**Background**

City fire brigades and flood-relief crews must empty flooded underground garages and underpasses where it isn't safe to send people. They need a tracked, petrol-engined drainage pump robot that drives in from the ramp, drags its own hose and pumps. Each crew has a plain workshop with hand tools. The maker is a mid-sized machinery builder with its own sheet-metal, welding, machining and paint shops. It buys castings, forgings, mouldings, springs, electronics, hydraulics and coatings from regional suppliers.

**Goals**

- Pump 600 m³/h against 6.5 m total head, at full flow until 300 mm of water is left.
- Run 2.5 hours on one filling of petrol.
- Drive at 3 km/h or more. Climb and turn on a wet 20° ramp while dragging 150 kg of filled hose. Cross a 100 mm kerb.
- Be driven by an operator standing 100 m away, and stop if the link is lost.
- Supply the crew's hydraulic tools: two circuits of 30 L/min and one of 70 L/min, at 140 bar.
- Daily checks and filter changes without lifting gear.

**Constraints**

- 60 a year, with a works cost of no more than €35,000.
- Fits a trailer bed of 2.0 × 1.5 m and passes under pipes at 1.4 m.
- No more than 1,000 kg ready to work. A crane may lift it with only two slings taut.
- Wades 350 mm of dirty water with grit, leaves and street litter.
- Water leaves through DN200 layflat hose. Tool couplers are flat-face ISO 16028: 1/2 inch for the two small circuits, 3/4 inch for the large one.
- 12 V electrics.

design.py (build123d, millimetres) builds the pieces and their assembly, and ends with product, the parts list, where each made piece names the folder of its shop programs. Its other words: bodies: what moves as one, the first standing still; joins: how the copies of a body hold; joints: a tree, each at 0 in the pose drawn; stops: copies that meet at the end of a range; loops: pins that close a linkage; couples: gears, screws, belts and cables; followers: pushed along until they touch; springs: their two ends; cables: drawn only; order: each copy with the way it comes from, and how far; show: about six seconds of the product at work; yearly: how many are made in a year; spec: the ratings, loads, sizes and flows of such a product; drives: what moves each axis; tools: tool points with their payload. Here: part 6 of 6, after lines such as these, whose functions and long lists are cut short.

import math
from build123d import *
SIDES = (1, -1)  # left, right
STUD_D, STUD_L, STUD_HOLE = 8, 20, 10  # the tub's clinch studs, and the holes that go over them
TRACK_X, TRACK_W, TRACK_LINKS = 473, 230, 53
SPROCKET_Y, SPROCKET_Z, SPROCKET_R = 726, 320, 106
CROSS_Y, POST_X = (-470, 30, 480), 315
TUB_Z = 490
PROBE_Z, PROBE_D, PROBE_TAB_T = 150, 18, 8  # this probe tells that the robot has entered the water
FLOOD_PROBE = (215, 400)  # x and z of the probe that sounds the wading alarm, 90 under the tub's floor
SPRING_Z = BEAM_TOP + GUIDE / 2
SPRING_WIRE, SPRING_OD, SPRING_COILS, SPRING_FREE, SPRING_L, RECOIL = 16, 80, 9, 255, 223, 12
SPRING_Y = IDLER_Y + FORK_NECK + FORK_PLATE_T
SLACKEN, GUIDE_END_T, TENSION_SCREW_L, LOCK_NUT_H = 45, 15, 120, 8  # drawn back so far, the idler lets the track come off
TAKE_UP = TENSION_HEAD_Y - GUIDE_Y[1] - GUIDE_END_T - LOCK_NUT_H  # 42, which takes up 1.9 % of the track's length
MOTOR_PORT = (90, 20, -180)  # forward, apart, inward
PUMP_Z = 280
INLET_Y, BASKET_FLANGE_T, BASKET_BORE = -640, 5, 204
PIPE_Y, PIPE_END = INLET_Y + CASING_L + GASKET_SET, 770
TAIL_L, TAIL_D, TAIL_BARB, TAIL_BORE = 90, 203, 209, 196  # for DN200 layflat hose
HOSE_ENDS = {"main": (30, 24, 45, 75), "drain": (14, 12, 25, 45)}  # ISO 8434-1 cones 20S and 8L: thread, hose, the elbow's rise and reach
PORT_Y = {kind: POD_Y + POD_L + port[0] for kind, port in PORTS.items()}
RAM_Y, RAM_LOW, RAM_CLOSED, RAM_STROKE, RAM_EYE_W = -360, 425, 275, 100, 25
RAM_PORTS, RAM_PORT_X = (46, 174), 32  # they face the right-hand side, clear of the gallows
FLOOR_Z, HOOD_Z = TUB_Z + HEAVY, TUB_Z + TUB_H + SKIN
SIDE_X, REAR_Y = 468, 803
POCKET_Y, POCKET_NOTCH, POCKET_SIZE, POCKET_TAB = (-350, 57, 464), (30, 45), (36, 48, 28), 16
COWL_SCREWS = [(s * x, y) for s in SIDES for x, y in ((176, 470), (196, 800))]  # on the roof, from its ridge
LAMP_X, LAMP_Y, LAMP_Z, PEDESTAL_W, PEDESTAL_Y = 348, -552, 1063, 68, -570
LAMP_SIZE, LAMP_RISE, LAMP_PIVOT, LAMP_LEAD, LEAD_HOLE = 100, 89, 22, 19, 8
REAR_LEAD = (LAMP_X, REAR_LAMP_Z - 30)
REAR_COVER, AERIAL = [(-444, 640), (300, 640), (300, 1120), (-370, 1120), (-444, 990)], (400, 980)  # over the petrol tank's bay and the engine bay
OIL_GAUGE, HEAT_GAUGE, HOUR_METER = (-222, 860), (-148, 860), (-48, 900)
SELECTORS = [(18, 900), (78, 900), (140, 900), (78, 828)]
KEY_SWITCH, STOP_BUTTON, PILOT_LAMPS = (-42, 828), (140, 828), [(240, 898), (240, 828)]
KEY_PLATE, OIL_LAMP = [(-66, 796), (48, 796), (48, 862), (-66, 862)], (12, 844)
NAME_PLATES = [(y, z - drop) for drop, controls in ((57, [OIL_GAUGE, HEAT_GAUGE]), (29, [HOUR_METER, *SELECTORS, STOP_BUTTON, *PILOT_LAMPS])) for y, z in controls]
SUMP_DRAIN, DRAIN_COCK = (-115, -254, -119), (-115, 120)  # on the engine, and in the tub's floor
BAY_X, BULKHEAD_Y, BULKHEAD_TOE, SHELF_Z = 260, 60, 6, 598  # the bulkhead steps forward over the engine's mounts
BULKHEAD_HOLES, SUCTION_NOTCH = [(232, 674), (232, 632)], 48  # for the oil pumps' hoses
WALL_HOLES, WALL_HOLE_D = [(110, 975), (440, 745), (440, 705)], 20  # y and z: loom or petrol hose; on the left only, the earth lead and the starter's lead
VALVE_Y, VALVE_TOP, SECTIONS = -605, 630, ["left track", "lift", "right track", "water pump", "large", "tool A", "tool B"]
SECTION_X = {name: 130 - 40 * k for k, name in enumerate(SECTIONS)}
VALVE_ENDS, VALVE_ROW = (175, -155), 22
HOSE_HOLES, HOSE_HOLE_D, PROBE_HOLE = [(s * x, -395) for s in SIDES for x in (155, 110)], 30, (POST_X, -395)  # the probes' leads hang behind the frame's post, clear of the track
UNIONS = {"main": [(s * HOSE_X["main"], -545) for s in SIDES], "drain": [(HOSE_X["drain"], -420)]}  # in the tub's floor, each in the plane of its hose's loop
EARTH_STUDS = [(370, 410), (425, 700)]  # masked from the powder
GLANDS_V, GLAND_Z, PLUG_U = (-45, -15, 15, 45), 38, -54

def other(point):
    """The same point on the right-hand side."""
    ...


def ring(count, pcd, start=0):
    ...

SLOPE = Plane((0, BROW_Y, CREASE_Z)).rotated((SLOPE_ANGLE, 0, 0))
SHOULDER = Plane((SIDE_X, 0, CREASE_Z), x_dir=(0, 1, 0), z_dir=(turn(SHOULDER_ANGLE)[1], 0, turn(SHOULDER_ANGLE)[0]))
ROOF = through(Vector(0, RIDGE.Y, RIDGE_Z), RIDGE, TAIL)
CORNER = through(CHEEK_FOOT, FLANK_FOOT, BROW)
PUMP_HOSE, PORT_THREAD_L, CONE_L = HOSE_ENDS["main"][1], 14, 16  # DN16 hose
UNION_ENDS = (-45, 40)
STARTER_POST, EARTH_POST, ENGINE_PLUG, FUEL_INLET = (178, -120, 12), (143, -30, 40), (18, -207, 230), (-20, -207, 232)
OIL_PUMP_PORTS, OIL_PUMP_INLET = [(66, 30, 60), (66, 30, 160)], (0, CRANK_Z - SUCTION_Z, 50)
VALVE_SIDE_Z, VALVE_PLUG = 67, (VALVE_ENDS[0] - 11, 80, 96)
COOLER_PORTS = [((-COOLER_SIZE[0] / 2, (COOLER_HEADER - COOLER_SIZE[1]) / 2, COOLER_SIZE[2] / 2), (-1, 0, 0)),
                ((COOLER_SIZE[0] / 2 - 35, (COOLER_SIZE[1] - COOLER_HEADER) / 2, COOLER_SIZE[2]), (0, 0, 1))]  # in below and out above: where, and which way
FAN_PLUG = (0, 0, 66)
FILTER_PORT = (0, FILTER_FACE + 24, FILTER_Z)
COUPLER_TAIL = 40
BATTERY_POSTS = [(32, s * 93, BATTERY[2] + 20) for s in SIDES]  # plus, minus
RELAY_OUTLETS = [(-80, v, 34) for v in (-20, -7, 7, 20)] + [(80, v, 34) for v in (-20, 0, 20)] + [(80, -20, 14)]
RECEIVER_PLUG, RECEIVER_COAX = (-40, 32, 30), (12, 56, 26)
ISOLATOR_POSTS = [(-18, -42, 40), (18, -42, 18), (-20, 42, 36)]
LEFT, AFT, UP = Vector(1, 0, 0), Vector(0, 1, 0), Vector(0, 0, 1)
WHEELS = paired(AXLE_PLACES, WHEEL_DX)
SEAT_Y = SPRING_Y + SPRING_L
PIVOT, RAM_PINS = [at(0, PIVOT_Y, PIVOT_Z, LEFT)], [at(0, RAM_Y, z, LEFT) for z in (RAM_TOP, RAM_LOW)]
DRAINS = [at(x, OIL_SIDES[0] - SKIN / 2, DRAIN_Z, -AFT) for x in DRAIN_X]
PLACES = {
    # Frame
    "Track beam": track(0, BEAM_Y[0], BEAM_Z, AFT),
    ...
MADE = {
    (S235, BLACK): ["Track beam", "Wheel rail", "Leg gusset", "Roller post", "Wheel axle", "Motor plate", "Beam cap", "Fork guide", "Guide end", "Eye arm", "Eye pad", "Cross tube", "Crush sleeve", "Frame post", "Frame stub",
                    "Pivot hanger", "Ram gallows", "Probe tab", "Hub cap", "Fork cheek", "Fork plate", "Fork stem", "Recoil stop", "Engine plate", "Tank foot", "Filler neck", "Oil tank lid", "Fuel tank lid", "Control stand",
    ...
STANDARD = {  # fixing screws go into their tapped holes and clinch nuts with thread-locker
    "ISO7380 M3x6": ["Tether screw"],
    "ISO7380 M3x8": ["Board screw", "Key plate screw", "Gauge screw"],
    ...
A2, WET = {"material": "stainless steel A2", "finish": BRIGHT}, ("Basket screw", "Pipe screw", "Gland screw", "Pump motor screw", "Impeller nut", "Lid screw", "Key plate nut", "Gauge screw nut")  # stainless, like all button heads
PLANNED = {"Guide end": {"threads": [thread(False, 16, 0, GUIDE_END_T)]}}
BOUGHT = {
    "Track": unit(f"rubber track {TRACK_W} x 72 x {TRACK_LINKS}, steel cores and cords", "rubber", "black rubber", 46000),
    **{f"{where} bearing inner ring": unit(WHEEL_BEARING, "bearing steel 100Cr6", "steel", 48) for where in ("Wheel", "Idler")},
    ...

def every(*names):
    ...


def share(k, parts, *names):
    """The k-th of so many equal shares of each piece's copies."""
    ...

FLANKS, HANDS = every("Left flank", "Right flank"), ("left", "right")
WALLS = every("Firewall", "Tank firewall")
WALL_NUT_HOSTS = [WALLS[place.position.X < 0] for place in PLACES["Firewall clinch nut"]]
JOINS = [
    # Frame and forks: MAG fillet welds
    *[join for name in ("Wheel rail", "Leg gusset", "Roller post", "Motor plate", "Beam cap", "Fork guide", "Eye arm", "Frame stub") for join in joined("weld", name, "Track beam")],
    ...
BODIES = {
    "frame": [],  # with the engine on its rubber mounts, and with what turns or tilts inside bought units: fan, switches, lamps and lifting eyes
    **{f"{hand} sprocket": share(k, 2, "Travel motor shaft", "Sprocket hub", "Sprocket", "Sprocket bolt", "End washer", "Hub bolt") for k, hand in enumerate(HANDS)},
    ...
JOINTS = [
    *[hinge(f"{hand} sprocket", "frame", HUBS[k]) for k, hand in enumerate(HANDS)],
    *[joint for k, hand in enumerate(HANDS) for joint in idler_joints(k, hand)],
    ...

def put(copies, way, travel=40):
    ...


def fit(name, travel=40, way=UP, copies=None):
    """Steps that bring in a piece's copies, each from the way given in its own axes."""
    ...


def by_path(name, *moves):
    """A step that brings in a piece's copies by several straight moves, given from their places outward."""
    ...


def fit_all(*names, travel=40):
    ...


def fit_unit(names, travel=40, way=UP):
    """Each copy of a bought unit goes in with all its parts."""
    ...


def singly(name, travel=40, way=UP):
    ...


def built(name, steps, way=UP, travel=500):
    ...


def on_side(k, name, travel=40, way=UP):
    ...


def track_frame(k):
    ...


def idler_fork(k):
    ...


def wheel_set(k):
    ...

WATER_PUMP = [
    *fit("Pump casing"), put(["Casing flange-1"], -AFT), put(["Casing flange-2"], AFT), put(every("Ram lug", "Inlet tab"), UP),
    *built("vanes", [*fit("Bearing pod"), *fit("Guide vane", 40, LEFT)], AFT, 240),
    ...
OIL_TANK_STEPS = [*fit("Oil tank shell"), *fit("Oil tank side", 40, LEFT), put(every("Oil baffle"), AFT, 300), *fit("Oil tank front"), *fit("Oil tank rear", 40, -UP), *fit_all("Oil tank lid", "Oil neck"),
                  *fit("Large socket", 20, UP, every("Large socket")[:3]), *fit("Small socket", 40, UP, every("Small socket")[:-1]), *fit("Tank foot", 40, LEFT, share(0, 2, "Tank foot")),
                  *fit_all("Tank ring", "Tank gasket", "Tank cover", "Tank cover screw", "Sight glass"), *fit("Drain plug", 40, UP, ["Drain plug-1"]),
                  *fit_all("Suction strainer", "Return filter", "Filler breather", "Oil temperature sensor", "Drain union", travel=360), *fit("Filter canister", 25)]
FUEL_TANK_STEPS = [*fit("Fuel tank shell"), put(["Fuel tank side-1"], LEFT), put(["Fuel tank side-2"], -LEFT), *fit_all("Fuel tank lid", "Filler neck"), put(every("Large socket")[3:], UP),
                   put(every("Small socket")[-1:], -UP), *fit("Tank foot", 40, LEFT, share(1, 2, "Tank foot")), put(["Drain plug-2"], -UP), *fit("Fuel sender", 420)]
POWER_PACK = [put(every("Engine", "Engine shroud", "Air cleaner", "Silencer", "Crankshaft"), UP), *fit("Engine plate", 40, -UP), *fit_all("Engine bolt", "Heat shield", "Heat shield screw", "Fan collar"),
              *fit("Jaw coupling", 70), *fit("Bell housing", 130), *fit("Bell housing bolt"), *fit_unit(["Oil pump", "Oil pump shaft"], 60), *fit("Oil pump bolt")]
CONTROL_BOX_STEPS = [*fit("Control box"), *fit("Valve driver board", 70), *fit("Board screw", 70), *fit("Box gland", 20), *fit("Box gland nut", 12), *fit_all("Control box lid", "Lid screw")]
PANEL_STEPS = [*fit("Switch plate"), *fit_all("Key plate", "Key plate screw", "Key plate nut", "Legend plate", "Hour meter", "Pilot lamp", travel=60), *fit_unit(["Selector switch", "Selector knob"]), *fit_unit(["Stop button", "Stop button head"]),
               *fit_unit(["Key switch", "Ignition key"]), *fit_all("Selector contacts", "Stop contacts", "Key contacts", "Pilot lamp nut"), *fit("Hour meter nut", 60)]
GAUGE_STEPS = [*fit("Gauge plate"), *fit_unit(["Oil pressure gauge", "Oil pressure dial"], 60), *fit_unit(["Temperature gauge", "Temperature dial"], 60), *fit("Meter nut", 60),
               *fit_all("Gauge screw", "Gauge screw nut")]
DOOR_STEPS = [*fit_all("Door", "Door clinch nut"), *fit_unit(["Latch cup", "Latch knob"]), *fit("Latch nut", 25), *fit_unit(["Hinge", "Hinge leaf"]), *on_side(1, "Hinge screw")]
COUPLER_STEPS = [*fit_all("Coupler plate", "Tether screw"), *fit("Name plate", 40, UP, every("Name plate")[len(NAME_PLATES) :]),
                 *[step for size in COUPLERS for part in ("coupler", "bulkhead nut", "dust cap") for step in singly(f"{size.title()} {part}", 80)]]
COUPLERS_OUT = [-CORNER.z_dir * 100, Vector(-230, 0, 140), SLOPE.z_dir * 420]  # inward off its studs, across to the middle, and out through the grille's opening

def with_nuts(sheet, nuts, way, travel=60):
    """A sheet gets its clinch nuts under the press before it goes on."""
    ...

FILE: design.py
HOOD = [
    *fit("Hood top"),
    *with_nuts("Grille frame-1", every("Grille clinch nut"), -SLOPE.z_dir),
    *with_nuts("Left flank-1", share(0, 2, "Hood clinch nut") + every("Panel clinch nut"), LEFT),
    *with_nuts("Right flank-1", share(1, 2, "Hood clinch nut") + every("Cooler clinch nut"), -LEFT),
    *with_nuts("Hood nose-1", every("Mesh clinch nut"), -AFT),
    *built("corner", [*fit("Left corner"), *fit("Coupler recess", 40, -UP), *fit_all("Recess wall", "Coupler stud")], CORNER.z_dir, 120), *fit("Right corner", 40, -UP),
    *with_nuts("Hood back-1", every("Rear clinch nut"), AFT),
    *[step for k in range(2) for step in with_nuts(f"Hatch frame-{k + 1}", share(k, 2, "Hatch clinch nut"), -(Vector, other)[k](SHOULDER.z_dir))],
    *[step for k, sheet in enumerate(every("Lamp pedestal", "Rear pedestal")) for step in with_nuts(sheet, share(k, 3, "Lamp clinch nut"), AFT if k == 2 else UP)],
    *fit("Door stop", 40, -UP), *fit("Stack grommet"),
    *built("cowl", [*fit("Cowl"), *[{"put": [nut], "path": [list(ROOF.z_dir * 3), [-math.copysign(60, x), 0, 0]]} for nut, (x, _) in zip(every("Cowl clinch nut"), COWL_SCREWS)]], UP, 60),
    *fit_all("Cowl screw", "Cowl grommet", "Lead grommet", "Back grommet"),
    *built("switch panel", PANEL_STEPS, LEFT, 70), *built("gauge panel", GAUGE_STEPS, LEFT, 70), *fit("Name plate", 40, UP, every("Name plate")[: len(NAME_PLATES)]),
    *fit_all("Visor", "Panel screw", "Aerial", "Aerial nut"),
    *built("door", DOOR_STEPS, LEFT, 60), *on_side(0, "Hinge screw"), *fit("Latch cam", 30, -UP), *fit("Latch screw"),
    *fit_all("Lamp bracket", "Lamp screw"), *fit_unit(["Work lamp", "Lamp lens"]), *fit("Lamp bolt", 60), *fit("Lamp nut", 20),
]
ORDER = [
    put(["Cross tube-1"], UP), *[put([f"Frame post-{k}"], LEFT * s) for k, s in zip((1, 4), SIDES)], put(["Frame stub-1"], LEFT), put(["Frame stub-4"], -LEFT), put(every("Ram gallows"), AFT),
    *fit("Probe tab"), *track_frame(0), *track_frame(1),
    *[step for k in (2, 3) for step in built(f"portal {k}", [put([f"Cross tube-{k}"], UP), *[put([f"{name}-{k + n}"], LEFT * s) for name in ("Frame post", "Frame stub") for n, s in zip((0, 3), SIDES)]], UP, 300)],
    put(every("Pivot hanger"), -AFT), *fit("Crush sleeve", 70),
    *[step for name in ("Water probe", "Probe nut") for step in fit(name, 40, UP, every(name)[:2])],
    *fit("Seal sleeve"), *[step for k in range(len(WHEELS)) for step in wheel_set(k)], *fit_all("Wheel circlip", "Cap ring", "Hub cap", "Hub cap screw", travel=20),
    *fit_unit(["Travel motor", "Travel motor shaft"], 90, -UP), *singly("Travel motor bolt"), *fit_all("Sprocket hub", "Sprocket", "Sprocket bolt", "End washer", "Hub bolt", travel=60),
    *idler_fork(0), *idler_fork(1),
    {"put": every("Track"), "in_place": "wound"},  # endless: it is levered on over the drawn-back idler
    *[step for k in range(2) for step in built(f"tension screw {k + 1}", [*on_side(k, "Tension screw"), *on_side(k, "Tension lock nut", 90, -UP)], AFT, TENSION_SCREW_L - LOCK_NUT_H - TAKE_UP + 2)],
    put(every("Lift cylinder", "Lift cylinder rod"), AFT, 120), *fit("Ram pin", 70, UP, ["Ram pin-1"]),
    *built("water pump", WATER_PUMP, -UP, 300), *fit("Pivot pin", 220), *fit("Ram pin", 70, UP, ["Ram pin-2"]), *fit("Pin circlip", 20),
    *built("tub", [*fit("Tub"), *fit("Floor stud", 30, -UP), *fit("Tub nose"), *fit("Screw pocket", 40, -UP), put(every("Engine bed"), UP), *fit("Mount pad"),
                   *[step for wall in WALLS for step in with_nuts(wall, [nut for nut, host in zip(every("Firewall clinch nut"), WALL_NUT_HOSTS) if host == wall], UP, 160)],
                   *fit_all("Hose union", "Hose union nut", "Leak union", "Leak union nut", travel=60),
                   *fit_all("Floor grommet", "Firewall grommet", "Engine mount", "Drain cock", "Drain cock nut", "Earth nut"), put(every("Firewall mat"), -LEFT),
                   put(every("Pump guard"), -UP), *fit("Guard nut")], UP, 260),
    *fit("Tub bolt", 90), *fit("Tub nut", 25),
    *fit("Valve bank", 200), *fit("Valve bank nut"),
    *fit("Cooler stand", 200), *fit("Cooler stand nut"), *built("cooler", [*fit_unit(["Oil cooler", "Cooler fan"]), *fit("Cooler mount", 40, -UP)], UP, 100), *by_path("Cooler mount nut", -UP * 25, LEFT * 200, UP * 500),
    *built("oil tank", OIL_TANK_STEPS), *built("fuel tank", FUEL_TANK_STEPS), {"put": every("Tank nut")[:2], "path": [list(UP * 300), list(-AFT * 600)]}, put(every("Tank nut")[2:], UP, 500),
    *built("power pack", POWER_PACK, UP, 750), *fit("Engine mount nut"),
    *built("bulkhead", fit_all("Bulkhead", "Bulkhead grommet", "Bulkhead seal"), UP, 750), *fit_all("Bulkhead screw", "Firewall seal"),
    *[put([cover], LEFT * s, 15) for cover, s in zip(every("Firewall cover"), SIDES)], *fit("Firewall screw", 15),
    *with_nuts("Control stand-1", every("Stand clinch nut"), UP, 200), *fit("Stand nut"), *fit_all("Battery", "Battery strap", travel=230), *fit_all("Strap nut", "Terminal boot"),
    *built("control box", CONTROL_BOX_STEPS, LEFT, 80), *fit_all("Fuse and relay box", "Radio receiver", "Battery isolator", "Stand screw"),
    # With the coupler plate tied over the valve bank, the whole oil circuit is piped, filled and tried before the hood goes on; the hood then only takes plugs and the gauge's test coupling
    *built("hood", HOOD, UP, 720), *[{"put": [copy], "path": [[0, 0, -16], [60 * SIDES[k // len(POCKET_Y)], 0, 0]]} for k, copy in enumerate(every("Hood screw"))],
    {"group": "coupler plate", "steps": COUPLER_STEPS}, {"put": ["@coupler plate"], "path": [list(move) for move in COUPLERS_OUT]}, *by_path("Coupler plate nut", *COUPLERS_OUT),
    *built("cooler cover", fit_all("Cooler cover", "Cooler duct"), -LEFT, 60), *fit("Cooler screw"),
    *fit_all("Grille", "Grille screw", "Service hatch"), *built("filler hatch", fit_all("Filler hatch", "Filler grommet"), other(SHOULDER.z_dir), 40), *fit_all("Hatch screw", "Fuel cap"),
    put(["Nose mesh-1"], -AFT), put(["Nose mesh-2"], -AFT), *fit("Mesh screw"), put(["Rear cover-1"], AFT), *fit("Rear cover screw"),
    put(["Side plate-1"], LEFT), put(["Side plate-2"], -LEFT), *fit("Side plate screw"), *fit_unit(["Lifting eye", "Lifting eye link"]),
]


def spot(name, point=(0, 0, 0), k=0):
    return (PLACES[name][k] * Pos(*point)).position


def laid(d, *corners, body="frame", radius=None):
    """The points and directions of a run from corner to corner, with each corner rounded."""
    corners = [Vector(c) for c in corners]
    ways = [(b - a).normalized() for a, b in zip(corners, corners[1:])]
    points = [(corners[0], ways[0])]
    for corner, before, after in zip(corners[1:], ways, ways[1:]):
        reach = (radius or 3.2 * d) * math.tan(math.radians(before.get_angle(after) / 2))
        points += [(corner - before * reach, before), (corner + after * reach, after)]
    return [[body, list(p), list(way)] for p, way in points + [(corners[-1], ways[-1])]]


def cable(d, *corners, finish="black rubber", then=()):
    return {"d": d, "finish": finish, "through": laid(d, *corners) + list(then)}


def valve_port(section, row, z):
    """A port on top of the valve bank, and the corner over it; the inlet plate has no name."""
    x, y = SECTION_X.get(section, VALVE_ENDS[0]), VALVE_Y + row * VALVE_ROW
    return [(x, y, VALVE_TOP), (x, y, z)]


def coupler_tail(size, k, lead=30):
    return [spot(f"{size} coupler", (0, 0, -COUPLER_TAIL - w), k) for w in (lead, 0)]


def travel_hose(k, hole, port, z, *start):
    """From the valve bank to a corner at z over its grommet, and on under the tub, where it spreads to pass the pump's pivot."""
    (x, y), end = HOSE_HOLES[hole], spot("Travel motor", (MOTOR_PORT[0], port * MOTOR_PORT[1], MOTOR_PORT[2]), k)
    return cable(HOSE, *start, (x, y, z), (x, y, UNDER_Z), (x + 25 * SIDES[k], end.Y - 230 - 50 * (end.Z < SPROCKET_Z), UNDER_Z), end - AFT * 70, end)


def union_top(kind, k, lead):
    return [(*UNIONS[kind][k], FLOOR_Z + UNION_ENDS[1] + w) for w in (lead, 0)]


def lift_loop(kind, k):
    """A hose that hangs free from its union in the tub's floor, and rises again to its elbow on the pump."""
    (x, y), (_, d, _, reach), (low, radius) = UNIONS[kind][k], HOSE_ENDS[kind], LOOPS[kind]
    end = Vector(x, PORT_Y[kind] - reach, PUMP_Z)
    run = laid(d, (x, y, FLOOR_Z + UNION_ENDS[0]), (x, y, low), end - AFT * radius / 2, end, radius=radius)
    return {"d": d, "finish": "black rubber", "through": run[:3] + [["pump", *run[-1][1:]]]}


def ram_hose(port, lead, *start):
    """From the valve bank to a corner so far before its port, which swings with the cylinder."""
    end = spot("Lift cylinder", (-RAM_PORT_X, 0, RAM_PORTS[port]))
    return cable(HOSE, *start, end - LEFT * lead, end - LEFT * 10, then=[["cylinder", list(end), list(LEFT)]])


def through_wall(side, hole, before, after):
    """Two corners in line with a grommet of a firewall, so far outside and inside it."""
    return [(side * x, *WALL_HOLES[hole]) for x in (BAY_X + before, BAY_X - after)]


def probe_lead(k, *rest, then=()):
    """The three water probes' leads run side by side to the tub's floor."""
    (u, w), (x, y) = SENSOR_LANES[k], ring(3, 9)[k]
    run = [(350 + w, 250, 850 + 2 * u), (355 + w, -300, 780 + 2 * u), *[(PROBE_HOLE[0] + x, PROBE_HOLE[1] + y, z) for z in (700, 440)]]
    return cable(4, *from_board(2, u, w), *run, *rest, then=then)


def from_board(lane, up=0, out=0):
    """From a plug on the board out through its gland."""
    return [spot("Control box", (u, GLANDS_V[lane] + up, w + out)) for u, w in ((PLUG_U, 22), (-80, GLAND_Z), (-150, GLAND_Z))]


def relay_outlet(k, lead=30, aside=0):
    u, v, w = RELAY_OUTLETS[k]
    return [spot("Fuse and relay box", (u + math.copysign(s, u), v, w + aside)) for s in (0, lead)]


def to_lamp(k, z):
    end = spot("Work lamp", (0, LAMP_LEAD, LAMP_RISE - 38), k)
    return [(end.X, end.Y, z), end]


def behind(point, shift=(0, 0), deep=42):
    return Vector(SIDE_X - deep, point[0] + shift[0], point[1] + shift[1])


def jumper(a, b):
    x = min(a.X, b.X) - 16
    return cable(4, a, (x, a.Y, a.Z), (x, b.Y, b.Z), b)


HOSE, UNDER_Z = 16, 405  # DN10 hose; the runs under the tub
LOOPS = {"main": (205, 130), "drain": (175, 45)}  # the height of a loop's corner, and its bend
PUMP_OUT = [spot("Oil pump", port) for port in OIL_PUMP_PORTS]
VALVE_IN = [spot("Valve bank", (VALVE_ENDS[0] + 48, s * VALVE_ROW, VALVE_SIDE_Z)) for s in SIDES]
VALVE_OUT, VALVE_SOCKET = spot("Valve bank", (VALVE_ENDS[1] - 48, 0, VALVE_SIDE_Z)), spot("Valve bank", VALVE_PLUG)
COOLER_IN, COOLER_OUT = [spot("Oil cooler", Vector(start) + Vector(way) * 24) for start, way in COOLER_PORTS]
FILTER_IN, FAN_SOCKET = spot("Return filter", FILTER_PORT), spot("Cooler fan", FAN_PLUG)
DRAIN_IN = [spot("Drain union", (0, 0, 30), k) for k in range(len(DRAINS))]
SENDER_PLUG, PICK_UP = [spot("Fuel sender", (s * 12, 0, 32)) for s in (-1, 1)]
PLUS, MINUS = [spot("Battery", post) for post in BATTERY_POSTS]
ISOLATOR_AT = [spot("Battery isolator", post) for post in ISOLATOR_POSTS]
STARTER, EARTH, ENGINE_SOCKET, CARBURETTOR = [spot("Engine", p) for p in (STARTER_POST, EARTH_POST, ENGINE_PLUG, FUEL_INLET)]
SENSOR_TOP, AERIAL_BACK, COAX = spot("Oil temperature sensor", (0, 0, 30)), spot("Aerial", (0, 0, -14)), spot("Radio receiver", RECEIVER_COAX)
PROBE_BACK, SENSOR_LANES = [spot("Water probe", (0, 0, -34), k) for k in range(3)], ring(5, 6.9, 108)
SUMP, COCK_TAIL = spot("Engine", SUMP_DRAIN), spot("Drain cock", (0, 0, -30))
EARTH_AT = [Vector(*stud, TUB_Z + STUD_L) for stud in EARTH_STUDS]
GAUGE_BACK = behind(OIL_GAUGE, deep=41)

# Oil: tank, strainer, two gear pumps (40 L/min each), valve bank with relief valve, cooler, return filter, tank.
#   Each outlet, motor and the lift has a section of its own, and all their return oil passes cooler and filter. Only leak oil goes straight to the tank.
#   The lift is double-acting. A port relief of 20 bar limits its push to 2.5 kN, which holds the pump down with 1.9 kN m against the discharge's 0.47 and spares the basket.
#   Its check valves have a pre-opening poppet, so that this low pressure unlocks a cylinder that was raised hard against its end.
#   The pump's hoses (SAE 100R17) hang in loops: 505 of hose on a chord of 390, and of 448 with the pump right down; the leak hose has 357 on 220 and 305.
#   Off its studs, the couplers' plate is tied back over the valve bank with all its hoses on, and the hood passes it.
HOSES = [
    cable(42, spot("Suction strainer", (0, 0, 50)), spot("Oil pump", OIL_PUMP_INLET)),
    *[cable(18, port, (x, port.Y, port.Z), *way, (x, 20, z), inlet + LEFT * lead, inlet)
      for port, inlet, (x, z), way, lead in zip(PUMP_OUT, VALVE_IN, BULKHEAD_HOLES, ([], [(BULKHEAD_HOLES[1][0], 600, BULKHEAD_HOLES[1][1])]), (65, 100))],
    cable(22, VALVE_OUT, VALVE_OUT - LEFT * 30, COOLER_IN - AFT * 55, COOLER_IN),
    cable(22, COOLER_OUT, COOLER_OUT + LEFT * 40, (FILTER_IN.X, COOLER_OUT.Y, FILTER_IN.Z), FILTER_IN),
    cable(HOSE, *valve_port("tool A", -1, 750), *coupler_tail("Tool", 0, 70)),
    cable(HOSE, *valve_port("tool A", 1, 645), (-20, -590, 750), *coupler_tail("Tool", 1, 20)),
    cable(HOSE, *valve_port("tool B", -1, 655), (-20, -675, 750), *coupler_tail("Tool", 2, 25)),
    cable(HOSE, *valve_port("tool B", 1, 660), (20, -550, 750), *coupler_tail("Tool", 3, 20)),
    cable(PUMP_HOSE, *valve_port("large", 1, 730), *coupler_tail("Large", 0, 45)),
    cable(PUMP_HOSE, *valve_port("large", -1, 650), (-30, -660, 725), *coupler_tail("Large", 1, 45)),
    *[cable(12, DRAIN_IN[k], DRAIN_IN[k] - AFT * lead, *coupler_tail("Small", k, 15)) for k, lead in enumerate((130, 235))],
    travel_hose(0, 0, 1, 645, *valve_port("left track", 1, 660), (90, -535, 700)),
    travel_hose(0, 1, -1, 515, *valve_port("left track", -1, 655), (165, -560, 735)),
    travel_hose(1, 2, -1, 525, *valve_port("right track", -1, 745)),
    travel_hose(1, 3, 1, 520, *valve_port("right track", 1, 660), (30, -525, 700)),
    *[cable(PUMP_HOSE, *valve_port("water pump", s, z), *union_top("main", k, 40)) for k, (s, z) in enumerate(zip(SIDES, (815, 800)))],
    cable(12, DRAIN_IN[2], DRAIN_IN[2] - AFT * 40, *union_top("drain", 0, 10)),
    lift_loop("main", 0), lift_loop("main", 1), lift_loop("drain", 0),
    ram_hose(0, 85, *valve_port("lift", -1, 650), (20, -730, 815)),
    ram_hose(1, 130, *valve_port("lift", 1, 685), (30, -495, 685)),
    cable(6, *valve_port(None, 1, 645), GAUGE_BACK - LEFT * 15, GAUGE_BACK),
    cable(10, PICK_UP, (PICK_UP.X, *WALL_HOLES[0]), through_wall(-1, 0, 0, 150)[1], CARBURETTOR - AFT * 60, CARBURETTOR),  # petrol
    cable(12, SUMP, (*DRAIN_COCK, SUMP.Z), COCK_TAIL),  # the engine's oil drain
]
# Rails: 12 V from the 45 Ah battery, which the engine's 50 A alternator charges by the starter's lead.
#   Starter, 150 A: battery, isolator, starter, engine block, battery, in 25 mm2. A 25 mm2 strap from the minus post earths the tub, and with it frame, hood and tanks.
#   Controls, 60 A fuse at the isolator, 10 mm2 to the fuse and relay box, and 10 mm2 from its minus bar to an earth stud. The box feeds
#     the valve driver board's coil supply (15 A fuse): 12 coils of 1.5 A, six at a time at most, each on a MOSFET;
#     the board itself (3 A), which has fuses of its own for the panel (1 A), the sensors (0.5 A) and the 5 V, 0.1 A rail of the controller (0.5 A);
#     the engine's loom (20 A): ignition, starter solenoid, throttle servo, charge lamp and speed signal;
#     the cooler's fan (25 A, in 4 mm2) and the three lamps (7 A), each by a 40 A relay that the board switches; and the radio receiver (0.2 A), whose serial line goes on to the board.
#   The board reads the oil's temperature and level, the fuel level, both contacts of each selector, and three water probes: in the water, inlet covered, too deep.
#   The key or, with the key at run, the handset starts the engine, the latter through the board's start relay.
#   The stop button, the key switch and the receiver's stop relay lie in series with the coils of the relays that feed the valve coils and the ignition.
#   Loss of the radio opens only the receiver's link relay, in the valves' supply: the robot stands with its engine running.
#   Without current the spools centre, and the travel motors' brakes close by their springs.
WIRES = [
    cable(10, PLUS, PLUS + UP * 27, ISOLATOR_AT[0] - UP * 27, ISOLATOR_AT[0], finish="red rubber"),
    cable(10, ISOLATOR_AT[1], ISOLATOR_AT[1] - UP * 48, (315, 520, 730), *through_wall(1, 2, 60, 82), STARTER + AFT * 60, STARTER, finish="red rubber"),
    cable(10, MINUS, MINUS + UP * 45, *through_wall(1, 1, 90, 35), EARTH + LEFT * 40, EARTH),
    cable(10, MINUS - (0, 9, 8), MINUS - (0, 66, 8), EARTH_AT[0] + UP * 120, EARTH_AT[0]),
    cable(7, ISOLATOR_AT[2], ISOLATOR_AT[2] + UP * 12, (325, 688, 900), *relay_outlet(4, 28)[::-1], finish="red rubber"),
    cable(7, *relay_outlet(7, 28), (290, 690, 800), (340, 680, 760), (430, 680, 750), EARTH_AT[1] + UP * 60, EARTH_AT[1]),
    cable(6, *relay_outlet(5, 6), spot("Radio receiver", RECEIVER_PLUG) - AFT * 6, spot("Radio receiver", RECEIVER_PLUG)),
    cable(4, COAX, COAX + UP * 22, (AERIAL[0], COAX.Y, COAX.Z + 22), (AERIAL[0], COAX.Y, AERIAL[1]), AERIAL_BACK),
    cable(10, *from_board(3)[:2], from_board(3)[2] - AFT * 14, *relay_outlet(0, 84)[::-1]),
    cable(10, *relay_outlet(1, 130), *through_wall(1, 0, 50, 150), ENGINE_SOCKET - AFT * 60, ENGINE_SOCKET),
    cable(8, *relay_outlet(2, 150), (300, -21, 1000), (215, -21, 880), (-218, -21, 880), (-218, FAN_SOCKET.Y, FAN_SOCKET.Z), FAN_SOCKET),
    cable(5, *relay_outlet(3, 100, 2.6), (LAMP_X, -400, 1012), *to_lamp(0, 1012)),
    cable(5, *relay_outlet(3, 100, -2.6), (300, -15, 1140), (-300, -15, 1140), (-LAMP_X, -420, 1012), *to_lamp(1, 1012)),
    cable(5, *relay_outlet(6, 12), (LAMP_X, 730, REAR_LEAD[1]), *to_lamp(2, REAR_LEAD[1])),
    cable(10, *from_board(0), (310, -10, 720), VALVE_SOCKET + LEFT * 30, VALVE_SOCKET),
    cable(10, *from_board(1), behind(STOP_BUTTON, deep=100), behind(STOP_BUTTON)),
    cable(4, *from_board(2, *SENSOR_LANES[4]), (290, 300, 930), (285, -40, 930), (200, -60, 1030), SENSOR_TOP + UP * 40, SENSOR_TOP),
    cable(4, *from_board(2, *SENSOR_LANES[3]), (280, 300, 915), (275, -12, 915), (-300, -12, 915), (-330, 40, 965), SENDER_PLUG + UP * 30, SENDER_PLUG),
    probe_lead(0, (POST_X, PROBE_HOLE[1], PROBE_Z), PROBE_BACK[0]),
    probe_lead(1, (300, -425, FLOOD_PROBE[1]), PROBE_BACK[1] + AFT * 24, PROBE_BACK[1]),
    probe_lead(2, (300, -426, 350), (200, -465, 300), (170, -475, 320), then=laid(4, PROBE_BACK[2] + AFT * 40, PROBE_BACK[2], body="pump")[1:]),
    *[jumper(behind(a, p), behind(b, q)) for a, p, b, q in (
        (STOP_BUTTON, (-9, -12), SELECTORS[3], (7, -12)), (SELECTORS[3], (-7, -12), KEY_SWITCH, (7, -12)), (STOP_BUTTON, (0, 14), SELECTORS[2], (0, -12)),
        (SELECTORS[2], (-7, 10), SELECTORS[1], (7, 10)), (SELECTORS[1], (-7, 10), SELECTORS[0], (7, 10)))],
    jumper(behind(KEY_SWITCH, (0, 10)), behind(HOUR_METER, deep=41)),
    jumper(behind(KEY_SWITCH, (-7, -12)), behind(HEAT_GAUGE, deep=41)),
    *[jumper(behind(a, (9, -12)), behind(b, (-2.2, 0), 26)) for a, b in zip((SELECTORS[2], STOP_BUTTON), PILOT_LAMPS)],
    jumper(*[behind(lamp, (2.2, 0), 26) for lamp in PILOT_LAMPS]),
    *[jumper(behind(a, (-s * 8, 4)), behind(OIL_LAMP, (s * 2.2, 0), 25)) for a, s in ((KEY_SWITCH, -1), (SELECTORS[3], 1))],
]

product = {
    "name": "Tracked petrol drainage robot",
    "yearly": 60,
    "pieces": {
        **{name: {"folder": name.lower().replace(" ", "_"), "material": material, "finish": finish, **PLANNED.get(name, {})} for (material, finish), names in MADE.items() for name in names},
        **{name: {"bought": size, **(A2 if "7380" in size or name in WET else {})} for size, names in STANDARD.items() for name in names},
        **BOUGHT,
    },
    "bodies": BODIES,
    "joins": JOINS,
    "joints": JOINTS,
    "loops": [{"between": ["cylinder rod", "pump"], "at": list(RAM_PINS[1].position), "axis": list(LEFT)}],
    "couples": [  # the sprocket's teeth drive the track by its windows, like a toothed belt
        *[{"follows": f"{hand} idler", "drive": f"{hand} sprocket", "between": [f"Idler-{k + 1}", f"Sprocket-{k + 1}"], "belt": f"Track-{k + 1}"} for k, hand in enumerate(HANDS)],
        *[{"follows": f"wheel {n + 1}", "drive": f"{HANDS[k]} sprocket", "between": [f"Road wheel-{n + 1}", f"Sprocket-{k + 1}"], "belt": f"Track-{k + 1}"} for n in range(len(WHEELS)) for k in [2 * n // len(WHEELS)]],
    ],
    "followers": [{"joint": f"{hand} fork", "between": [f"Spring seat-{k + 1}", f"Tension screw-{k + 1}"], "toward": 1} for k, hand in enumerate(HANDS)],  # the track pulls it back
    "stops": [{"joint": f"{hand} {joint}", "at": end, "between": pair} for k, hand in enumerate(HANDS) for joint, end, pair in (
        ("recoil", 0, [f"Spring seat-{k + 1}", f"Stem pin-{2 * k + 1}"]),
        ("recoil", RECOIL, [f"Spring seat-{k + 1}", f"Recoil stop-{k + 1}"]),
        ("fork", SLACKEN, [f"Fork stem-{k + 1}", f"Guide end-{k + 1}"]))]
    + [{"joint": "pump lift", "at": end, "between": ["Lift cylinder rod-1", "Lift cylinder-1"]} for end in (0, RAM_STROKE)],
    "springs": [{"copy": f"Recoil spring-{k + 1}", "from": [f"{hand} fork", [s * TRACK_X, SPRING_Y, SPRING_Z]], "to": [f"{hand} seat", [s * TRACK_X, SEAT_Y, SPRING_Z]]} for k, (hand, s) in enumerate(zip(HANDS, SIDES))],
    "drives": [
        *[{"joint": f"{hand} sprocket", "by": [f"Travel motor-{k + 1}", f"Travel motor shaft-{k + 1}"], "rated": 600, "peak": 770, "speed": 540, "brake": True} for k, hand in enumerate(HANDS)],
        {"joint": "pump lift", "by": ["Lift cylinder-1", "Lift cylinder rod-1"], "rated": 10700, "peak": 13700, "speed": 40, "brake": True},  # pulling, at 140 and 180 bar; it pushes with 2.5 kN; its brake is a pair of check valves
        {"joint": "impeller", "by": ["Pump motor-1", "Pump motor shaft-1"], "rated": 80, "peak": 103, "speed": 11400},
        {"joint": "engine", "by": ["Engine-1", "Crankshaft-1"], "rated": 78, "peak": 84, "speed": 21600},
    ],
    "tools": [{"on": "Pump casing-1", "at": [0, INLET_Y, PUMP_Z], "payload_kg": 55}],  # the water that stands in the pipe
    "cables": HOSES + WIRES,
    "order": ORDER,
    "show": [
        {"move": {"left sprocket": 360, "right sprocket": 360, "engine": 1440}, "seconds": 2, "steady": True},
        {"move": {"pump lift": RAM_STROKE, "engine": 2520}, "seconds": 1.5},
        {"move": {"impeller": 1440, "engine": 3960}, "light": True, "seconds": 2, "steady": True},
        {"move": {"pump lift": 0, "engine": 4680}, "seconds": 1},
    ],
    "spec": {
        "grams": 730000,
        "volts": 12,
        "flows": [{"of": "water", "bar": 0.65, "in": [0, INLET_Y + 5, PUMP_Z + 70], "out": [0, PIPE_END + TAIL_L - 5, PUMP_Z], "bore": 50}],
        "loads": [{"joint": f"{hand} sprocket", "newton_metres": 600} for hand in HANDS] + [{"joint": "impeller", "newton_metres": 80}]
        + [{"on": eye, "newtons": 4000, "way": list(UP)} for eye in every("Lifting eye")],
    },
}
